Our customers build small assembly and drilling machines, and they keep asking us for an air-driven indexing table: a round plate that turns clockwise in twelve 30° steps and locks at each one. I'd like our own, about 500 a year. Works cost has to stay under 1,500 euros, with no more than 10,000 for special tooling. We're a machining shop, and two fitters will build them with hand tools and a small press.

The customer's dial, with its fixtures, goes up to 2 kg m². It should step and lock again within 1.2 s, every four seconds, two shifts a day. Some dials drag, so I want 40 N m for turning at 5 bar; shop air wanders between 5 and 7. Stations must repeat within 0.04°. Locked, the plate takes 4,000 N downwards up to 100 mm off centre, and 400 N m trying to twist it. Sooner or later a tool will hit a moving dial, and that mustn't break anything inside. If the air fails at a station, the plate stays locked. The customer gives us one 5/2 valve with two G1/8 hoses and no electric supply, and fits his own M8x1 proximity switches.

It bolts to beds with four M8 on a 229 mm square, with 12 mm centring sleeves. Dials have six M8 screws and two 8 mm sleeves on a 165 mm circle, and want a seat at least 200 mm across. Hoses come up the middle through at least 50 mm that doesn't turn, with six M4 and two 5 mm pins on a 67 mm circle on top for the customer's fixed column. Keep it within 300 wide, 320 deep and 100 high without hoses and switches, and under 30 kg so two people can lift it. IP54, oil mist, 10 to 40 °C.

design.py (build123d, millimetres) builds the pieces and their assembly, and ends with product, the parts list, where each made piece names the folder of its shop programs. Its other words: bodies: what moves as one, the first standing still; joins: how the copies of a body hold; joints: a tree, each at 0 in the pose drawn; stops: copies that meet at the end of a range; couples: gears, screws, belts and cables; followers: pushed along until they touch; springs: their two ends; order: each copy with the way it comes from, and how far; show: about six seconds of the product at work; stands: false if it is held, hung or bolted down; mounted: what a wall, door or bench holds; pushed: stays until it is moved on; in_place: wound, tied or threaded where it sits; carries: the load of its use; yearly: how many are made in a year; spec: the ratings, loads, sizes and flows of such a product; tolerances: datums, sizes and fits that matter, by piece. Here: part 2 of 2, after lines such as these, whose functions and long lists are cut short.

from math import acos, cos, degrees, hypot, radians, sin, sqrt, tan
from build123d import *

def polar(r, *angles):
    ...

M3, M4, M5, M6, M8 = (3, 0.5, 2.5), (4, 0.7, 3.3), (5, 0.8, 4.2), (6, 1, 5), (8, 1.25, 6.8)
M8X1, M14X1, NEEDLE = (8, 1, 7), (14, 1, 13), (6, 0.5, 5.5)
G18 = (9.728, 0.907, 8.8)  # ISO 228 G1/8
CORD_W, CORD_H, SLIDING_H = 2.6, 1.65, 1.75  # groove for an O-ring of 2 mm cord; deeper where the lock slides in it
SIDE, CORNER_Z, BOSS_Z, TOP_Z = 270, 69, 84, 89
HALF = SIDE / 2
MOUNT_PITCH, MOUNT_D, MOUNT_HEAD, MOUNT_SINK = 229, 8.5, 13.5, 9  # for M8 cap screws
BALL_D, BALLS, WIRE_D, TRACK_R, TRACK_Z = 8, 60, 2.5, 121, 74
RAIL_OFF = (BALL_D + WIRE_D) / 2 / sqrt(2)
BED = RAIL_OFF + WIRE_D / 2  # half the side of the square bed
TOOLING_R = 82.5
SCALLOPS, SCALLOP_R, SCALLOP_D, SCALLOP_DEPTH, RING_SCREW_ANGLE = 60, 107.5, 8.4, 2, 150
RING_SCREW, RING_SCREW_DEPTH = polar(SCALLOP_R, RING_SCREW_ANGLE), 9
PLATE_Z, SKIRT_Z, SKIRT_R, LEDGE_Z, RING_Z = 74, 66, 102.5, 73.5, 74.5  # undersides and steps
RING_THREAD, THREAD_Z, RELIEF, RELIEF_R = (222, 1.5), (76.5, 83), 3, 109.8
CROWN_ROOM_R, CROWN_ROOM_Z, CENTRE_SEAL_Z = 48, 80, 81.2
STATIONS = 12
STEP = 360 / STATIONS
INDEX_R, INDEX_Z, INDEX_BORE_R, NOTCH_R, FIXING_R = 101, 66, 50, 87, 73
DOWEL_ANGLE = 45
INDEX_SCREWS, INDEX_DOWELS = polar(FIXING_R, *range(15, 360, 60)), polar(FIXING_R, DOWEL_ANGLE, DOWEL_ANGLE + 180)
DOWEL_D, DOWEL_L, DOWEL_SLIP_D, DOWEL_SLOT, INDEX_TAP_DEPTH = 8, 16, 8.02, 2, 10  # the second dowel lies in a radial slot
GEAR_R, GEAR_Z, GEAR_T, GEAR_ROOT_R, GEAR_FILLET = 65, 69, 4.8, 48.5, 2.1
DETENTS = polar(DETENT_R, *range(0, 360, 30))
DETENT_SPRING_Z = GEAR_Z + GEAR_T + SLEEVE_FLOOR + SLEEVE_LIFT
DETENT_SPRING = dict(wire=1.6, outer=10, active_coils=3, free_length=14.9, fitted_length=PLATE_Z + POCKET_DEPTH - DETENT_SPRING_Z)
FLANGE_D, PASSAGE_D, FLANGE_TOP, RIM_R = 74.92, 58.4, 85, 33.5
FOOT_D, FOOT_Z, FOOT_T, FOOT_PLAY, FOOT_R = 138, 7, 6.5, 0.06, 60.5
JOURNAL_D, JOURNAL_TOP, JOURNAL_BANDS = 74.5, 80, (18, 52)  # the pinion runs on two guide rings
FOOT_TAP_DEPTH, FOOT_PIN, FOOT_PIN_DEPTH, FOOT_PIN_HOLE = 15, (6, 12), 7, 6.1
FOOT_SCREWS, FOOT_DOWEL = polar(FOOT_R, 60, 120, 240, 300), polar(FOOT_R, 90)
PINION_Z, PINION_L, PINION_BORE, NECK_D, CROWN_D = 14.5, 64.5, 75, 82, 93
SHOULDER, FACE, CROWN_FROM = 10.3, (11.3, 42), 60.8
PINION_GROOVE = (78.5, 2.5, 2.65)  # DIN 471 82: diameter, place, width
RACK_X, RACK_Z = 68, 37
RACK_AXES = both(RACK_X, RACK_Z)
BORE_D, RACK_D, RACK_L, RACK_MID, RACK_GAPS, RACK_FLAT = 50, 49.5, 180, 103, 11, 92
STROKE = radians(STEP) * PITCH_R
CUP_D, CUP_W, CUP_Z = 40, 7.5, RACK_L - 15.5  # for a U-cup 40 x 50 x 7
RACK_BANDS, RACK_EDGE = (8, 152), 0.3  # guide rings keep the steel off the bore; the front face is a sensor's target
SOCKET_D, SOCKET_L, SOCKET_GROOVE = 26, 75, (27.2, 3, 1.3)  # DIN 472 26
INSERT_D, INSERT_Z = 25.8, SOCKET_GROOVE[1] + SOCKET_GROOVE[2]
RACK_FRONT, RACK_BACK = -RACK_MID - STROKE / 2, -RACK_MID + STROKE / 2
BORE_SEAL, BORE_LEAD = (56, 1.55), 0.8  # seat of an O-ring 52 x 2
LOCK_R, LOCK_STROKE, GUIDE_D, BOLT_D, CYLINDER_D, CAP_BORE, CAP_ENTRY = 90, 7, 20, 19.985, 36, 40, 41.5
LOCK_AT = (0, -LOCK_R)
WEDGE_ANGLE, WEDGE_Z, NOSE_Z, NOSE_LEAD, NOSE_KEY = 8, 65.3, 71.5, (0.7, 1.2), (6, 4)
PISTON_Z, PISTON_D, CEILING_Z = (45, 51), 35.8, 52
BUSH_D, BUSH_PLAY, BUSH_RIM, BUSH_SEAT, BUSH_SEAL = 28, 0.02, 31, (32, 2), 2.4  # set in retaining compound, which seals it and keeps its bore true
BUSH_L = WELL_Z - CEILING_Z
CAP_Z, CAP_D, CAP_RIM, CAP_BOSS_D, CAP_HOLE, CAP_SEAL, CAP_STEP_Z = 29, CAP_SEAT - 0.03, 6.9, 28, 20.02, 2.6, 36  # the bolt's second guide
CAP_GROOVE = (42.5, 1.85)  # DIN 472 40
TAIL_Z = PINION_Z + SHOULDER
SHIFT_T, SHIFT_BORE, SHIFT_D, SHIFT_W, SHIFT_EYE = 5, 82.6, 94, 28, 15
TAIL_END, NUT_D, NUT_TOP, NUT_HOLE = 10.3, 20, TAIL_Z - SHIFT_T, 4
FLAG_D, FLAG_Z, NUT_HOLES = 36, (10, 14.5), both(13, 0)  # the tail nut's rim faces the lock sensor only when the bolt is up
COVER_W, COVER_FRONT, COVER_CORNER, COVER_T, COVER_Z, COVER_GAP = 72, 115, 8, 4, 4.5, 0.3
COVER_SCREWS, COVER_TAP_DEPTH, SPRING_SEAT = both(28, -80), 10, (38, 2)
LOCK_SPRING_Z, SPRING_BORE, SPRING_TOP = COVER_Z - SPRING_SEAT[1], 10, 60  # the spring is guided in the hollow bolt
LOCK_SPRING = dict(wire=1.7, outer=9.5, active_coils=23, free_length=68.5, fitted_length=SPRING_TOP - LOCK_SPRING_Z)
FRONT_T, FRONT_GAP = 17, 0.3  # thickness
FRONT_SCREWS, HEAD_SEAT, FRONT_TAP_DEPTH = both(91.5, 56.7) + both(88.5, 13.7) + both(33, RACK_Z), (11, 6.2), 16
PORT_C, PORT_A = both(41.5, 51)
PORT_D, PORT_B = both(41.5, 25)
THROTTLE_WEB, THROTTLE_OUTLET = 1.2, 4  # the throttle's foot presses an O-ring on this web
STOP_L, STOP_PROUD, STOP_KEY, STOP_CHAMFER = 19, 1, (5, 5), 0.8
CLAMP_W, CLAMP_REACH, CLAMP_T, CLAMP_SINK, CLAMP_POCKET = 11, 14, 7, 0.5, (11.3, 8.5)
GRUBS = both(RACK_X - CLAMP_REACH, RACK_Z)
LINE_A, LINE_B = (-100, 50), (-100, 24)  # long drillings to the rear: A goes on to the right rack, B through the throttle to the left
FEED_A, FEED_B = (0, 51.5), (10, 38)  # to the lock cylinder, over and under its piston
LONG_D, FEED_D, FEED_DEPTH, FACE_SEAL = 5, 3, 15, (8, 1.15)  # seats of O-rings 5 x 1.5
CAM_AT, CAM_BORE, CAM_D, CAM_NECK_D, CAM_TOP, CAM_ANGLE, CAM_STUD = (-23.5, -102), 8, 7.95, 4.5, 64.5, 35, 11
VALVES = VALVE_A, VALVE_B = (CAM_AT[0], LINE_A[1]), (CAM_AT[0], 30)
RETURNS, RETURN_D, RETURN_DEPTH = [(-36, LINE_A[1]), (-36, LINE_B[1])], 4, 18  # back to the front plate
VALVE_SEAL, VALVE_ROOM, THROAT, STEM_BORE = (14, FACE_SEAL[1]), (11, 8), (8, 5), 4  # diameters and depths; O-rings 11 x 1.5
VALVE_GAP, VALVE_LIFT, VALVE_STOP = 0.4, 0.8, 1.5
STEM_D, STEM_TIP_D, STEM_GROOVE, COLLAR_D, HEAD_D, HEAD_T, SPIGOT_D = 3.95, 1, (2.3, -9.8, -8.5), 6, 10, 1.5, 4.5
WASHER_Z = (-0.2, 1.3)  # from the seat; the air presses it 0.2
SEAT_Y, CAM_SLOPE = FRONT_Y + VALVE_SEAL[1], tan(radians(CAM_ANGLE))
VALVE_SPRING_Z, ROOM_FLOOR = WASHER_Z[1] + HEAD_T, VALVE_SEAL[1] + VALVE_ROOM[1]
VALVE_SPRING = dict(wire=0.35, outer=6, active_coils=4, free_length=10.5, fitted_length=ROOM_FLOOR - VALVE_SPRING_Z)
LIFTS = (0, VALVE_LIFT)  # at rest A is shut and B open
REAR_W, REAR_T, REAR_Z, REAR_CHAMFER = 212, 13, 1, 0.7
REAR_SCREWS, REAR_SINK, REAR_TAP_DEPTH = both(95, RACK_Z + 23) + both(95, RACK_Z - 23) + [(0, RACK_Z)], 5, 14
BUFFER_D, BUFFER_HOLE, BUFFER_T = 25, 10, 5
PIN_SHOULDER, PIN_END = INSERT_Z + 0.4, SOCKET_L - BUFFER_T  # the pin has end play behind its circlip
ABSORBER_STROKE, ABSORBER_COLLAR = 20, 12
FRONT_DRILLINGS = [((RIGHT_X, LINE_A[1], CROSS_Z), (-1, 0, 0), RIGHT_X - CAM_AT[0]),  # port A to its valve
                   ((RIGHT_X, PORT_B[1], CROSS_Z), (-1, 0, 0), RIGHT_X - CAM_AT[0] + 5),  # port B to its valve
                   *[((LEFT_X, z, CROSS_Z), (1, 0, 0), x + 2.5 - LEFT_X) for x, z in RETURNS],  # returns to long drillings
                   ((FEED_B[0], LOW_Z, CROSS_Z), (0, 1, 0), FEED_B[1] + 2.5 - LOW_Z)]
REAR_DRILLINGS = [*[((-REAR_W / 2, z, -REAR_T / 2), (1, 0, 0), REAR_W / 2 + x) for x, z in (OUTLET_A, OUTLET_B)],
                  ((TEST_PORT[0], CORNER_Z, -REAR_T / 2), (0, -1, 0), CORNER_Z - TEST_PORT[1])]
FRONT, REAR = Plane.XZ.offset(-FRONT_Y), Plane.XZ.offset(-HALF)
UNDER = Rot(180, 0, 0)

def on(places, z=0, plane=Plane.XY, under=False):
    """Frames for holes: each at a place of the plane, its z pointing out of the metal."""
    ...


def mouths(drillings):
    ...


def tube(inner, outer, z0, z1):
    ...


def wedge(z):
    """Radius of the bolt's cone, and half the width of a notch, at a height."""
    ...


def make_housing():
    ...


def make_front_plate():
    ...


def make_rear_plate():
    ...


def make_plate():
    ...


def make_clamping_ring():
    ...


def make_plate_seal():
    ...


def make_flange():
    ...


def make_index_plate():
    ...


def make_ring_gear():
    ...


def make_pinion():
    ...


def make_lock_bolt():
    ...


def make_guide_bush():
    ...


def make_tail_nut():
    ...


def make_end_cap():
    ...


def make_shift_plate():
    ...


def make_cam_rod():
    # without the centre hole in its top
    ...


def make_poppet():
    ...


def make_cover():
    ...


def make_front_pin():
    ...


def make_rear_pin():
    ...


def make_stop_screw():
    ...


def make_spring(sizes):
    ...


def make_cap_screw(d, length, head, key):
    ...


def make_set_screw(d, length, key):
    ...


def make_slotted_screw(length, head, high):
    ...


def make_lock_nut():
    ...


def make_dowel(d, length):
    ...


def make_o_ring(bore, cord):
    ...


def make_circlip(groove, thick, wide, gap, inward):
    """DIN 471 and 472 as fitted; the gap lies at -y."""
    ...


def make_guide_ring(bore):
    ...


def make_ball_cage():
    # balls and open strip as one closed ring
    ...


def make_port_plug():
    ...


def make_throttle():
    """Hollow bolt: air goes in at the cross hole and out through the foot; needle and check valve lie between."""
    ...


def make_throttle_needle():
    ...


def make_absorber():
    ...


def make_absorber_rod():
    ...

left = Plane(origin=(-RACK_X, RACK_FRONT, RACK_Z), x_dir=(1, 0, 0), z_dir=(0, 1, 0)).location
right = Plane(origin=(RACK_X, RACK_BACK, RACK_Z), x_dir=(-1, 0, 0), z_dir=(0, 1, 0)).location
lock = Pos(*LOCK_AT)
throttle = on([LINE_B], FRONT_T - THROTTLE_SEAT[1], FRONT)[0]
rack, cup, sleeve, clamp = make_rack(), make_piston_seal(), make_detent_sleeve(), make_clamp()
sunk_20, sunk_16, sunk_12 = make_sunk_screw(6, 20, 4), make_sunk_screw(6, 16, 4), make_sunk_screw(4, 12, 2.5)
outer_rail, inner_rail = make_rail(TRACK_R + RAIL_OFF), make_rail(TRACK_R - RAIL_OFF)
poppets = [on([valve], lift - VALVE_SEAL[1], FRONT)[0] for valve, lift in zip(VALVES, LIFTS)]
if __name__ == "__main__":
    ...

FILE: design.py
    face_seal, seal_z = make_o_ring(5, 1.5), 0.75 - FACE_SEAL[1]
    assembly = Compound(children=[
        Location() * make_housing(),  # Housing-1
        Location() * make_flange(),  # Flange-1
        *[p * sunk_20 for p in on(FOOT_SCREWS, FOOT_Z - FOOT_T, under=True)],  # Flange screw
        Pos(*FOOT_DOWEL[0], FOOT_Z - 5.5) * make_dowel(*FOOT_PIN),  # Flange dowel-1
        *[Pos(0, 0, z) * Rot(0, 0, 90) * make_guide_ring(PINION_BORE) for z in JOURNAL_BANDS],  # Pinion guide ring
        Location() * make_plate(),  # Plate-1
        Location() * make_clamping_ring(),  # Clamping ring-1
        Pos(*RING_SCREW[0], TOP_Z - SCALLOP_DEPTH) * Rot(0, 0, 90) * make_slotted_screw(6, 8, 1.8),  # Ring screw-1
        Location() * make_plate_seal(),  # Plate seal-1
        Pos(0, 0, CENTRE_SEAL_Z + CORD_W / 2) * make_o_ring(75, 2),  # Centre O-ring-1
        *[Pos(0, 0, TRACK_Z + s * RAIL_OFF) * outer_rail for s in (-1, 1)],  # Outer rail
        *[Pos(0, 0, TRACK_Z + s * RAIL_OFF) * inner_rail for s in (-1, 1)],  # Inner rail
        Pos(0, 0, TRACK_Z) * make_ball_cage(),  # Ball cage-1
        Location() * make_index_plate(),  # Index plate-1
        *[p * sunk_16 for p in on(INDEX_SCREWS, INDEX_Z, under=True)],  # Index screw
        *[p * make_dowel(DOWEL_D, DOWEL_L) for p in on(INDEX_DOWELS, INDEX_Z)],  # Index dowel
        Pos(0, 0, GEAR_Z) * make_ring_gear(),  # Ring gear-1
        *[p * sleeve for p in on(DETENTS, GEAR_Z + GEAR_T)],  # Detent sleeve
        *[p * make_spring(DETENT_SPRING) for p in on(DETENTS, DETENT_SPRING_Z)],  # Detent spring
        Pos(0, 0, PINION_Z) * Rot(0, 0, STEP / 2) * make_pinion(),  # Pinion-1
        Pos(0, 0, PINION_Z + PINION_GROOVE[1]) * Rot(0, 0, 180) * make_circlip(PINION_GROOVE[0], 2.5, 7.6, 9, False),  # Pinion circlip-1
        Pos(0, 0, TAIL_Z - SHIFT_T) * make_shift_plate(),  # Shift plate-1
        Pos(*CAM_AT) * make_cam_rod(),  # Cam rod-1
        Pos(*CAM_AT, TAIL_Z - SHIFT_T) * UNDER * make_lock_nut(),  # Cam nut-1
        *[p * make_poppet() for p in poppets],  # Poppet
        *[p * tube(STEM_BORE, HEAD_D, *WASHER_Z) for p in poppets],  # Valve washer
        *[p * Pos(0, 0, sum(STEM_GROOVE[1:]) / 2) * make_o_ring(2.2, 1) for p in poppets],  # Stem O-ring
        *[p * Pos(0, 0, VALVE_SPRING_Z) * make_spring(VALVE_SPRING) for p in poppets],  # Valve spring
        *[p * make_o_ring(11, 1.5) for p in on(VALVES, seal_z, FRONT)],  # Valve O-ring
        lock * make_lock_bolt(),  # Lock bolt-1
        lock * make_tail_nut(),  # Tail nut-1
        lock * Pos(0, 0, CEILING_Z) * make_guide_bush(),  # Guide bush-1
        lock * Pos(0, 0, sum(PISTON_Z) / 2) * make_o_ring(32, 2),  # Lock piston O-ring-1
        *[lock * Pos(0, 0, z + CORD_W / 2) * make_o_ring(20, 2) for z in (CEILING_Z + BUSH_SEAL, CAP_Z + CAP_SEAL)],  # Bolt O-ring
        lock * Pos(0, 0, CAP_Z) * make_end_cap(),  # End cap-1
        lock * Pos(0, 0, CAP_Z + CAP_SEAL + CORD_W / 2) * make_o_ring(35, 2),  # Cap O-ring-1
        lock * Pos(0, 0, CAP_Z - 1.75) * make_circlip(CAP_GROOVE[0], 1.75, 3.9, 7, True),  # Cap circlip-1
        lock * Pos(0, 0, LOCK_SPRING_Z) * make_spring(LOCK_SPRING),  # Lock spring-1
        Pos(0, 0, COVER_Z - COVER_T) * make_cover(),  # Cover-1
        *[p * sunk_12 for p in on(COVER_SCREWS, COVER_Z - COVER_T, under=True)],  # Cover screw
        *[p * rack for p in (left, right)],  # Rack
        *[p * Pos(0, 0, CUP_Z) * cup for p in (left, right)],  # Piston seal
        *[p * Pos(0, 0, z) * make_guide_ring(BORE_D) for p in (left, right) for z in RACK_BANDS],  # Rack guide ring
        *[p * Pos(0, 0, INSERT_Z - 1.2) * make_circlip(SOCKET_GROOVE[0], 1.2, 2.8, 5, True) for p in (left, right)],  # Rack circlip
        left * make_front_pin(),  # Front indexing pin-1
        left * tube(BUFFER_HOLE, BUFFER_D, PIN_END, SOCKET_L),  # Buffer-1
        right * make_absorber(),  # Shock absorber-1
        right * make_absorber_rod(),  # Absorber rod-1
        REAR.location * make_rear_plate(),  # Rear plate-1
        REAR.location * Pos(*RACK_AXES[0]) * make_rear_pin(),  # Rear indexing pin-1
        *[p * sunk_20 for p in on(REAR_SCREWS, REAR_SINK - REAR_T, REAR, under=True)],  # Rear screw
        *[REAR.location * p * make_slotted_screw(3, 4.8, 1.2) for p in mouths(REAR_DRILLINGS)],  # Rear plug
        *[p * make_o_ring(52, 2) for p in on(RACK_AXES, BORE_SEAL[1] - 1, REAR)],  # Bore O-ring
        *[p * face_seal for p in on([LINE_A, LINE_B], -seal_z, REAR) + on([LINE_A, LINE_B, FEED_A, FEED_B, *RETURNS], seal_z, FRONT)],  # Passage O-ring
        FRONT.location * make_front_plate(),  # Front plate-1
        *[p * make_cap_screw(6, 25, 10, 5) for p in on(FRONT_SCREWS, FRONT_T - HEAD_SEAT[1], FRONT)],  # Front screw
        *[FRONT.location * p * Pos(0, 0, -0.5) * make_set_screw(5, 5, 2.5) for p in mouths(FRONT_DRILLINGS)],  # Passage plug
        *[p * make_stop_screw() for p in on(RACK_AXES, FRONT_T + STOP_PROUD, FRONT)],  # Stop screw
        *[p * Rot(0, 0, a) * clamp for p, a in zip(on(GRUBS, FRONT_T - CLAMP_SINK, FRONT), (180, 0))],  # Clamp
        *[p * make_set_screw(8, 8, 4) for p in on(GRUBS, FRONT_T - CLAMP_SINK, FRONT)],  # Grub screw
        *[p * tube(10.2, 14, 0, 1) for p in on([PORT_C, PORT_D], FRONT_T, FRONT) + [throttle]],  # Sealing ring
        *[p * make_port_plug() for p in on([PORT_C, PORT_D], FRONT_T + 1, FRONT)],  # Port plug
        on([LINE_B], THROTTLE_WEB + 0.6, FRONT)[0] * face_seal,  # Throttle O-ring-1
        throttle * Pos(0, 0, 1) * make_throttle(),  # Throttle-1
        throttle * Pos(0, 0, 3.5) * make_throttle_needle(),  # Throttle needle-1
    ])


def copies(name, n):
    return [f"{name}-{k + 1}" for k in range(n)]


def made(name, material, finish, **more):
    return {name: {"folder": name.lower().replace(" ", "_"), "material": material, "finish": finish, **more}}


def bought(name, material, finish, **more):
    return {"bought": name, "material": material, "finish": finish, **more}


def thread(male, size, z0, z1, places=((0, 0),)):
    return [{"male": male, "d": size[0], "pitch": size[1], "from": [*p, z0], "to": [*p, z1]} for p in places]


def drawing(datums, *features):
    return {"general": "ISO 2768-mK", "datums": datums, "features": list(features)}


def put(names, way, travel, **more):
    return {"put": names.split(", ") if isinstance(names, str) else names, "from": way, "travel": travel, **more}


ALU, C45, CASE, TOUGH = "aluminium 6061-T6", "steel C45", "case-hardening steel 16MnCr5", "alloy steel 42CrMo4"
NITRIDED = "nitriding steel 31CrMoV9"
ABOVE, BELOW, AHEAD, BEHIND, LEFT, RIGHT = [0, 0, 1], [0, 0, -1], [0, -1, 0], [0, 1, 0], [-1, 0, 0], [1, 0, 0]
POPPETS = [(k + 1, name, valve, lift) for k, (name, valve, lift) in enumerate(zip("AB", VALVES, LIFTS))]
ABSORBER = "hydraulic shock absorber with stop collar, plain body 26, stroke 20, 60 N m"
THROTTLE = "one-way throttle valve G1/8, hollow bolt with slotted needle and sealing foot, 10 bar"
RAILS = "wire-race bearing rail, open ring of hardened wire 2.5"

product = {
    "name": "Pneumatic rotary indexing table",
    "yearly": 500,
    "pieces": {
        **made("Housing", ALU, "anodised aluminium"), **made("Front plate", ALU, "anodised aluminium", threads=thread(False, M14X1, 0, FRONT_T, RACK_AXES)),
        **made("Rear plate", ALU, "anodised aluminium"), **made("End cap", "bronze CuSn12", "bronze"), **made("Cover", "aluminium 5052-H32", "aluminium"),
        **made("Plate", C45, "zinc steel", threads=thread(True, RING_THREAD, *THREAD_Z)),
        **made("Clamping ring", C45, "zinc steel", threads=thread(False, RING_THREAD, RING_Z, THREAD_Z[1])),
        **made("Plate seal", "rubber NBR", "black rubber"), **made("Flange", C45, "nickel"),
        **made("Index plate", CASE, "steel"), **made("Ring gear", CASE, "steel"), **made("Detent sleeve", CASE, "steel"),
        **made("Pinion", NITRIDED, "steel"), **made("Rack", C45, "steel"), **made("Guide bush", CASE, "steel"),
        **made("Lock bolt", CASE, "steel", threads=thread(True, M14X1, TAIL_END, TAIL_Z - 2)),
        **made("Tail nut", C45, "steel", threads=thread(False, M14X1, FLAG_Z[0], NUT_TOP)),
        **made("Shift plate", "wear steel 450 HB", "steel"), **made("Poppet", NITRIDED, "steel"),
        **made("Cam rod", NITRIDED, "steel", threads=thread(True, M4, TAIL_Z - CAM_STUD, TAIL_Z - 2)),
        **made("Front indexing pin", TOUGH, "steel"), **made("Rear indexing pin", TOUGH, "steel"),
        **made("Stop screw", TOUGH, "zinc steel", threads=thread(True, M14X1, 0, -STOP_L)), **made("Clamp", TOUGH, "zinc steel"),
        **made("Detent spring", "spring steel", "steel"), **made("Lock spring", "spring steel", "steel"), **made("Valve spring", "spring steel", "steel"),
        "Front screw": {"bought": "ISO4762 M6x25", "finish": "zinc steel"},  # hidden screws and the tail nut go in with thread lock
        "Rear screw": {"bought": "ISO10642 M6x20"}, "Flange screw": {"bought": "ISO10642 M6x20"},
        "Index screw": {"bought": "ISO10642 M6x16"}, "Cover screw": {"bought": "ISO10642 M4x12"},
        "Grub screw": {"bought": "ISO4026 M8x8", "finish": "zinc steel"}, "Passage plug": {"bought": "ISO4026 M5x5"},  # plugs go in with thread sealant
        "Index dowel": {"bought": "ISO2338 8x16"}, "Flange dowel": {"bought": "ISO2338 6x12"}, "Cam nut": {"bought": "ISO10511 M4"},
        "Valve O-ring": {"bought": "ORING 11x1.5"}, "Stem O-ring": {"bought": "ORING 2.2x1"}, "Throttle O-ring": {"bought": "ORING 5x1.5"},
        "Valve washer": bought("flat rubber washer 4 x 10 x 1.5, NBR 70", "rubber NBR", "black rubber", grams=0.1),  # drawn free, and reaching into its seat
        "Centre O-ring": {"bought": "ORING 75x2"}, "Bore O-ring": {"bought": "ORING 52x2"}, "Cap O-ring": {"bought": "ORING 35x2"},
        "Lock piston O-ring": {"bought": "ORING 32x2"}, "Bolt O-ring": {"bought": "ORING 20x2"}, "Passage O-ring": {"bought": "ORING 5x1.5"},
        "Ring screw": bought("slotted flat head screw DIN 921 M3x6", "steel", "zinc steel", grams=1, threads=thread(True, M3, 0, -6)),
        "Rear plug": bought("slotted plug screw M3x3 with sealing ring", "steel", "zinc steel", grams=0.3, threads=thread(True, M3, 0, -3)),  # ring not drawn
        "Port plug": bought("screw plug G1/8, steel, hexagon socket 5", "steel", "zinc steel", grams=7, threads=thread(True, G18, 0, -8)),
        "Sealing ring": bought("flat sealing ring DIN 7603 10 x 14 x 1, aluminium", "aluminium", "aluminium", grams=0.2),
        "Throttle": bought(THROTTLE, "steel", "nickel", grams=12, threads=thread(True, G18, 0, -8) + thread(False, NEEDLE, 2.5, 5.5)),
        "Throttle needle": bought(THROTTLE, "brass", "brass", grams=1, threads=thread(True, NEEDLE, 0, 3.5)),
        "Shock absorber": bought(ABSORBER, "steel", "blackened steel", grams=210),
        "Absorber rod": bought(ABSORBER, "hardened steel", "chrome", grams=20),
        "Piston seal": bought("pneumatic piston seal 40 x 50 x 7, polyurethane u-cup", "rubber PU", "blue", grams=5),
        "Rack guide ring": bought("split piston guide ring 50 x 47 x 9.5, acetal", "acetal (POM)", "white plastic", grams=3, flexible=True),
        "Pinion guide ring": bought("split piston guide ring 75 x 72 x 9.5, acetal", "acetal (POM)", "white plastic", grams=4.5, flexible=True),
        "Buffer": bought("buffer washer 25 x 10 x 5, polyurethane 92 Shore A", "rubber PU", "amber", grams=2.5),
        "Outer rail": bought(RAILS + ", 249 across", "spring steel", "steel", grams=30, flexible=True),
        "Inner rail": bought(RAILS + ", 235 across", "spring steel", "steel", grams=28, flexible=True),
        "Ball cage": bought("wire-race ball bearing band, 60 balls of 8 in a polyamide strip", "bearing steel 100Cr6", "steel", grams=135),
        "Pinion circlip": bought("shaft circlip DIN 471 82 x 2.5, groove 78.5 x 2.65", "spring steel", "blackened steel", grams=29, flexible=True),
        "Cap circlip": bought("bore circlip DIN 472 40 x 1.75, groove 42.5 x 1.85", "spring steel", "blackened steel", grams=5, flexible=True),
        "Rack circlip": bought("bore circlip DIN 472 26 x 1.2, groove 27.2 x 1.3", "spring steel", "blackened steel", grams=1.6, flexible=True),
    },
    "bodies": {
        "frame": ["Housing-1"],
        "table": ["Plate-1", "Clamping ring-1", "Ring screw-1", "Plate seal-1", "Centre O-ring-1", "Index plate-1", "Ring gear-1",
                  *copies("Inner rail", 2), *copies("Index screw", 6), *copies("Index dowel", 2), *copies("Detent sleeve", 12), *copies("Detent spring", 12)],
        "bolt": ["Lock bolt-1", "Lock piston O-ring-1", "Shift plate-1", "Tail nut-1", "Cam rod-1", "Cam nut-1"],
        **{f"poppet {name}": [f"Poppet-{k}", f"Valve washer-{k}", f"Stem O-ring-{k}"] for k, name, _, _ in POPPETS},
        "pinion": ["Pinion-1", "Pinion circlip-1"],
        "left rack": ["Rack-1", "Piston seal-1", "Rack guide ring-1", "Rack guide ring-2", "Rack circlip-1", "Front indexing pin-1", "Buffer-1"],
        "right rack": ["Rack-2", "Piston seal-2", "Rack guide ring-3", "Rack guide ring-4", "Rack circlip-2", "Shock absorber-1"],
        "rod": ["Absorber rod-1"],
    },
    "joins": [["Rear indexing pin-1", "Rear plate-1", "press"], ["Flange dowel-1", "Housing-1", "press"], ["Pinion circlip-1", "Pinion-1", "snap"],
              ["Plate seal-1", "Clamping ring-1", "snap"],  # stretched over the rim into its groove
              ["Guide bush-1", "Housing-1", "glue"], *[[pin, "Plate-1", "press"] for pin in copies("Index dowel", 2)]],
    "joints": [
        {"name": "lock", "type": "slide", "on": "frame", "moves": "bolt", "at": [*LOCK_AT, CEILING_Z], "axis": ABOVE, "range": [-LOCK_STROKE, 0]},
        {"name": "drive", "type": "slide", "on": "frame", "moves": "right rack", "at": [RACK_X, 0, RACK_Z], "axis": AHEAD, "range": [0, STROKE]},
        {"name": "pinion", "type": "hinge", "on": "bolt", "moves": "pinion", "at": [0, 0, RACK_Z], "axis": BELOW, "range": [0, STEP]},
        {"name": "return", "type": "slide", "on": "frame", "moves": "left rack", "at": [-RACK_X, 0, RACK_Z], "axis": BEHIND, "range": [0, STROKE]},
        {"name": "cushion", "type": "slide", "on": "right rack", "moves": "rod", "at": [RACK_X, RACK_BACK, RACK_Z], "axis": BEHIND, "range": [0, ABSORBER_STROKE]},
        {"name": "index", "type": "hinge", "on": "frame", "moves": "table", "at": [0, 0, TRACK_Z], "axis": BELOW},
        *[{"name": f"valve {name}", "type": "slide", "on": "frame", "moves": f"poppet {name}", "at": [x, SEAT_Y, z], "axis": AHEAD,
           "range": [-lift, VALVE_STOP]} for _, name, (x, z), lift in POPPETS],
    ],
    "couples": [{"follows": "pinion", "drive": "drive", "ratio": STEP / STROKE, "between": ["Pinion-1", "Rack-2"]},
                {"follows": "return", "drive": "pinion", "ratio": STROKE / STEP, "between": ["Rack-1", "Pinion-1"]}],
    "followers": [{"joint": "cushion", "between": ["Absorber rod-1", "Stop screw-2"], "toward": -1},
                  {"joint": "index", "between": ["Ring gear-1", "Pinion-1"], "pushed": True},
                  *[{"joint": f"valve {name}", "between": [f"Poppet-{k}", "Cam rod-1"], "toward": -1} for k, name, _, _ in POPPETS]],
    "stops": [{"joint": "lock", "at": 0, "between": ["Lock bolt-1", "Index plate-1"]},
              {"joint": "lock", "at": -LOCK_STROKE, "between": ["Lock bolt-1", "End cap-1"]},
              {"joint": "drive", "at": 0, "between": ["Front indexing pin-1", "Stop screw-1"]},
              {"joint": "drive", "at": STROKE, "between": ["Shock absorber-1", "Stop screw-2"]},
              *[{"joint": f"valve {name}", "at": at, "between": pair} for k, name, _, lift in POPPETS
                for at, pair in ((-lift, [f"Valve washer-{k}", "Housing-1"]), (VALVE_STOP, [f"Poppet-{k}", "Front plate-1"]))]],
    "springs": [{"copy": "Lock spring-1", "from": ["frame", [*LOCK_AT, LOCK_SPRING_Z]], "to": ["bolt", [*LOCK_AT, SPRING_TOP]]},
                *[{"copy": f"Valve spring-{k}", "from": ["frame", [x, SEAT_Y - lift - ROOM_FLOOR, z]],
                   "to": [f"poppet {name}", [x, SEAT_Y - lift - VALVE_SPRING_Z, z]]} for k, name, (x, z), lift in POPPETS]],
    "order": [
        put("Housing-1", ABOVE, 100),
        put("Guide bush-1", BELOW, 70), put("Bolt O-ring-1", ABOVE, 40),
        {"group": "bolt", "steps": [put("Lock bolt-1", ABOVE, 50), put("Lock piston O-ring-1", ABOVE, 30)]}, put("@bolt", BELOW, 80),
        {"group": "cap", "steps": [put("End cap-1", ABOVE, 20), put("Bolt O-ring-2, Cap O-ring-1", BELOW, 15)]}, put("@cap", BELOW, 45),
        put("Cap circlip-1", BELOW, 35),
        {"group": "left", "steps": [put("Rack-1", BEHIND, 200), put("Rack guide ring-1, Buffer-1", AHEAD, 90), put("Front indexing pin-1", AHEAD, 90),
                                    put("Rack guide ring-2, Piston seal-1", BEHIND, 35), put("Rack circlip-1", AHEAD, 15)]}, put("@left", BEHIND, 260),
        {"group": "right", "steps": [put("Rack-2", BEHIND, 200), put("Rack guide ring-3", AHEAD, 25), put("Rack guide ring-4, Piston seal-2", BEHIND, 35),
                                     put("Shock absorber-1, Absorber rod-1", AHEAD, 90), put("Rack circlip-2", AHEAD, 35)]}, put("@right", BEHIND, 260),
        {"group": "gear", "steps": [put("Pinion-1", ABOVE, 70), put("Shift plate-1", BELOW, 20), put("Pinion circlip-1", BELOW, 15),
                                    put("Cam rod-1", ABOVE, 20), put("Cam nut-1", BELOW, 15)]}, put("@gear", BELOW, 90),
        put("Tail nut-1, Flange dowel-1", BELOW, 40),
        {"group": "flange", "steps": [put("Flange-1", BELOW, 95), put(copies("Pinion guide ring", 2), ABOVE, 75)]}, put("@flange", BELOW, 95),
        put([*copies("Flange screw", 4), "Lock spring-1"], BELOW, 70),
        put("Cover-1", BELOW, 15), put(copies("Cover screw", 2), BELOW, 20),
        put([*copies("Bore O-ring", 2), *copies("Passage O-ring", 2)], BEHIND, 10),
        {"group": "rear", "steps": [put("Rear plate-1", BEHIND, 20), put("Rear indexing pin-1", AHEAD, 15), put(copies("Rear plug", 2), LEFT, 10),
                                    put("Rear plug-3", ABOVE, 10)]}, put("@rear", BEHIND, 55),
        put(copies("Rear screw", 5), BEHIND, 25), put(copies("Passage O-ring", 8)[2:] + copies("Valve O-ring", 2), AHEAD, 25),
        *[step for k, name, _, _ in POPPETS for step in (
            {"group": name, "steps": [put(f"Poppet-{k}", AHEAD, 20), put(f"Valve washer-{k}, Stem O-ring-{k}", BEHIND, 20)]}, put(f"@{name}", AHEAD, 35))],
        put(copies("Valve spring", 2), AHEAD, 25),
        {"group": "front", "steps": [put("Front plate-1", AHEAD, 20), put(copies("Passage plug", 2), RIGHT, 10),
                                     put("Passage plug-3, Passage plug-4", LEFT, 10), put("Passage plug-5", BELOW, 10), put(copies("Clamp", 2), AHEAD, 15),
                                     put(copies("Stop screw", 2) + copies("Grub screw", 2), AHEAD, 25)]}, put("@front", AHEAD, 30),
        put([*copies("Front screw", 6), *copies("Sealing ring", 3), "Throttle O-ring-1"], AHEAD, 35),
        put([*copies("Port plug", 2), "Throttle-1", "Throttle needle-1"], AHEAD, 25),
        {"group": "table", "steps": [put("Plate-1", ABOVE, 30), put(["Centre O-ring-1", *copies("Detent spring", 12), *copies("Index dowel", 2)], BELOW, 25),
                                     put(copies("Detent sleeve", 12), BELOW, 25), put("Ring gear-1", BELOW, 15), put("Index plate-1", BELOW, 15),
                                     put(copies("Index screw", 6), BELOW, 25), put("Inner rail-1", ABOVE, 25)]},
        put("Outer rail-1", ABOVE, 20), put("Outer rail-2", ABOVE, 20), put("@table", ABOVE, 30),
        {"put": ["Ball cage-1"], "in_place": "threaded"},  # the open strip is bent in and laid round the track
        put("Inner rail-2", ABOVE, 20), put("Clamping ring-1", ABOVE, 20), put("Ring screw-1, Plate seal-1", ABOVE, 15),
    ],
    "show": 2 * [{"move": {"lock": -LOCK_STROKE}, "seconds": 0.4}, {"move": {"drive": STROKE}, "seconds": 1.4},
                 {"move": {"lock": 0}, "seconds": 0.4}, {"move": {"drive": 0}, "seconds": 0.8}],
    "tolerances": {  # the stations: bearing bed, dowels, notch flanks, bolt, bush
        "Plate": drawing([[0, FIXING_R, PLATE_Z], [TRACK_R - BED, 0, TRACK_Z - 3]],
                         *[{"at": [*p, PLATE_Z + 3], "size": "H7", "position": 0.03} for p in INDEX_DOWELS],
                         {"at": [TRACK_R - BED, 0, TRACK_Z - 3], "size": "h7"}),
        "Index plate": drawing([[0, FIXING_R, PLATE_Z], [*polar(FIXING_R + DOWEL_SLIP_D / 2, DOWEL_ANGLE)[0], PLATE_Z - 2]],
                               {"at": [*INDEX_DOWELS[0], PLATE_Z - 2], "size": "H6"},
                               *[{"at": list(Vector(LOCK_R, side * wedge(INDEX_Z + 2), INDEX_Z + 2).rotate(Axis.Z, k * STEP)), "place": 0.01}
                                 for k in range(STATIONS) for side in (-1, 1)]),
        "Lock bolt": drawing([[BOLT_D / 2, 0, SPRING_TOP]], *[{"at": [BOLT_D / 2, 0, z], "size": "h5"} for z in (CAP_STEP_Z, SPRING_TOP)]),
        "Guide bush": drawing([[(BUSH_D - BUSH_PLAY) / 2, 0, BUSH_L / 2]], {"at": [GUIDE_D / 2, 0, BUSH_L - 2], "size": "H5", "position": 0.01}),
    },
    "stands": False,
    "mounted": ["Housing-1"],
    "carries": [{"on": ["Plate-1"], "newtons": 5000}],
    "spec": {
        "size": [SIDE, None, TOP_Z], "grams": 24000, "ip": 54, "celsius": [5, 60],
        "mates": [*[["Front plate-1", "G1/8 port", [x, -HALF, z], AHEAD] for x, z in (PORT_A, PORT_B)], ["Front plate-1", "M8x1"],
                  ["Plate-1", f"PCD {2 * TOOLING_R:g}"], ["Flange-1", f"PCD {2 * RIM_R:g}"], ["Housing-1", f"holes {MOUNT_PITCH}"]],
        "work": [{"drive": "drive", "by": "fluid", "out": "pinion", "travel": STEP, "newtons": 58900, "rated": 1178}],  # at 6 bar, before friction
        "loads": [{"on": "Plate-1", "newtons": 5000, "way": BELOW}, {"on": "Plate-1", "newtons": 8000, "way": BEHIND},
                  {"joint": "pinion", "newton_metres": 78.5}, {"in": "Housing-1", "bar": 8}],
        "flows": [{"of": "air", "bar": 8, "bore": 2.5, "in": [port[0], 3 - HALF, port[1]], "out": [x, HALF - 5, z + BORE_D / 3],
                   "open": {"lock": at}, "shut": {"lock": shut}}  # each port to the chamber behind its rack; shut while dogs or bolt are still in
                  for port, (x, z), at, shut in zip((PORT_B, PORT_A), RACK_AXES, (0, -LOCK_STROKE), (GEAR_Z + GEAR_T - PINION_Z - CROWN_FROM, INDEX_Z - NOSE_Z))],
    },
}
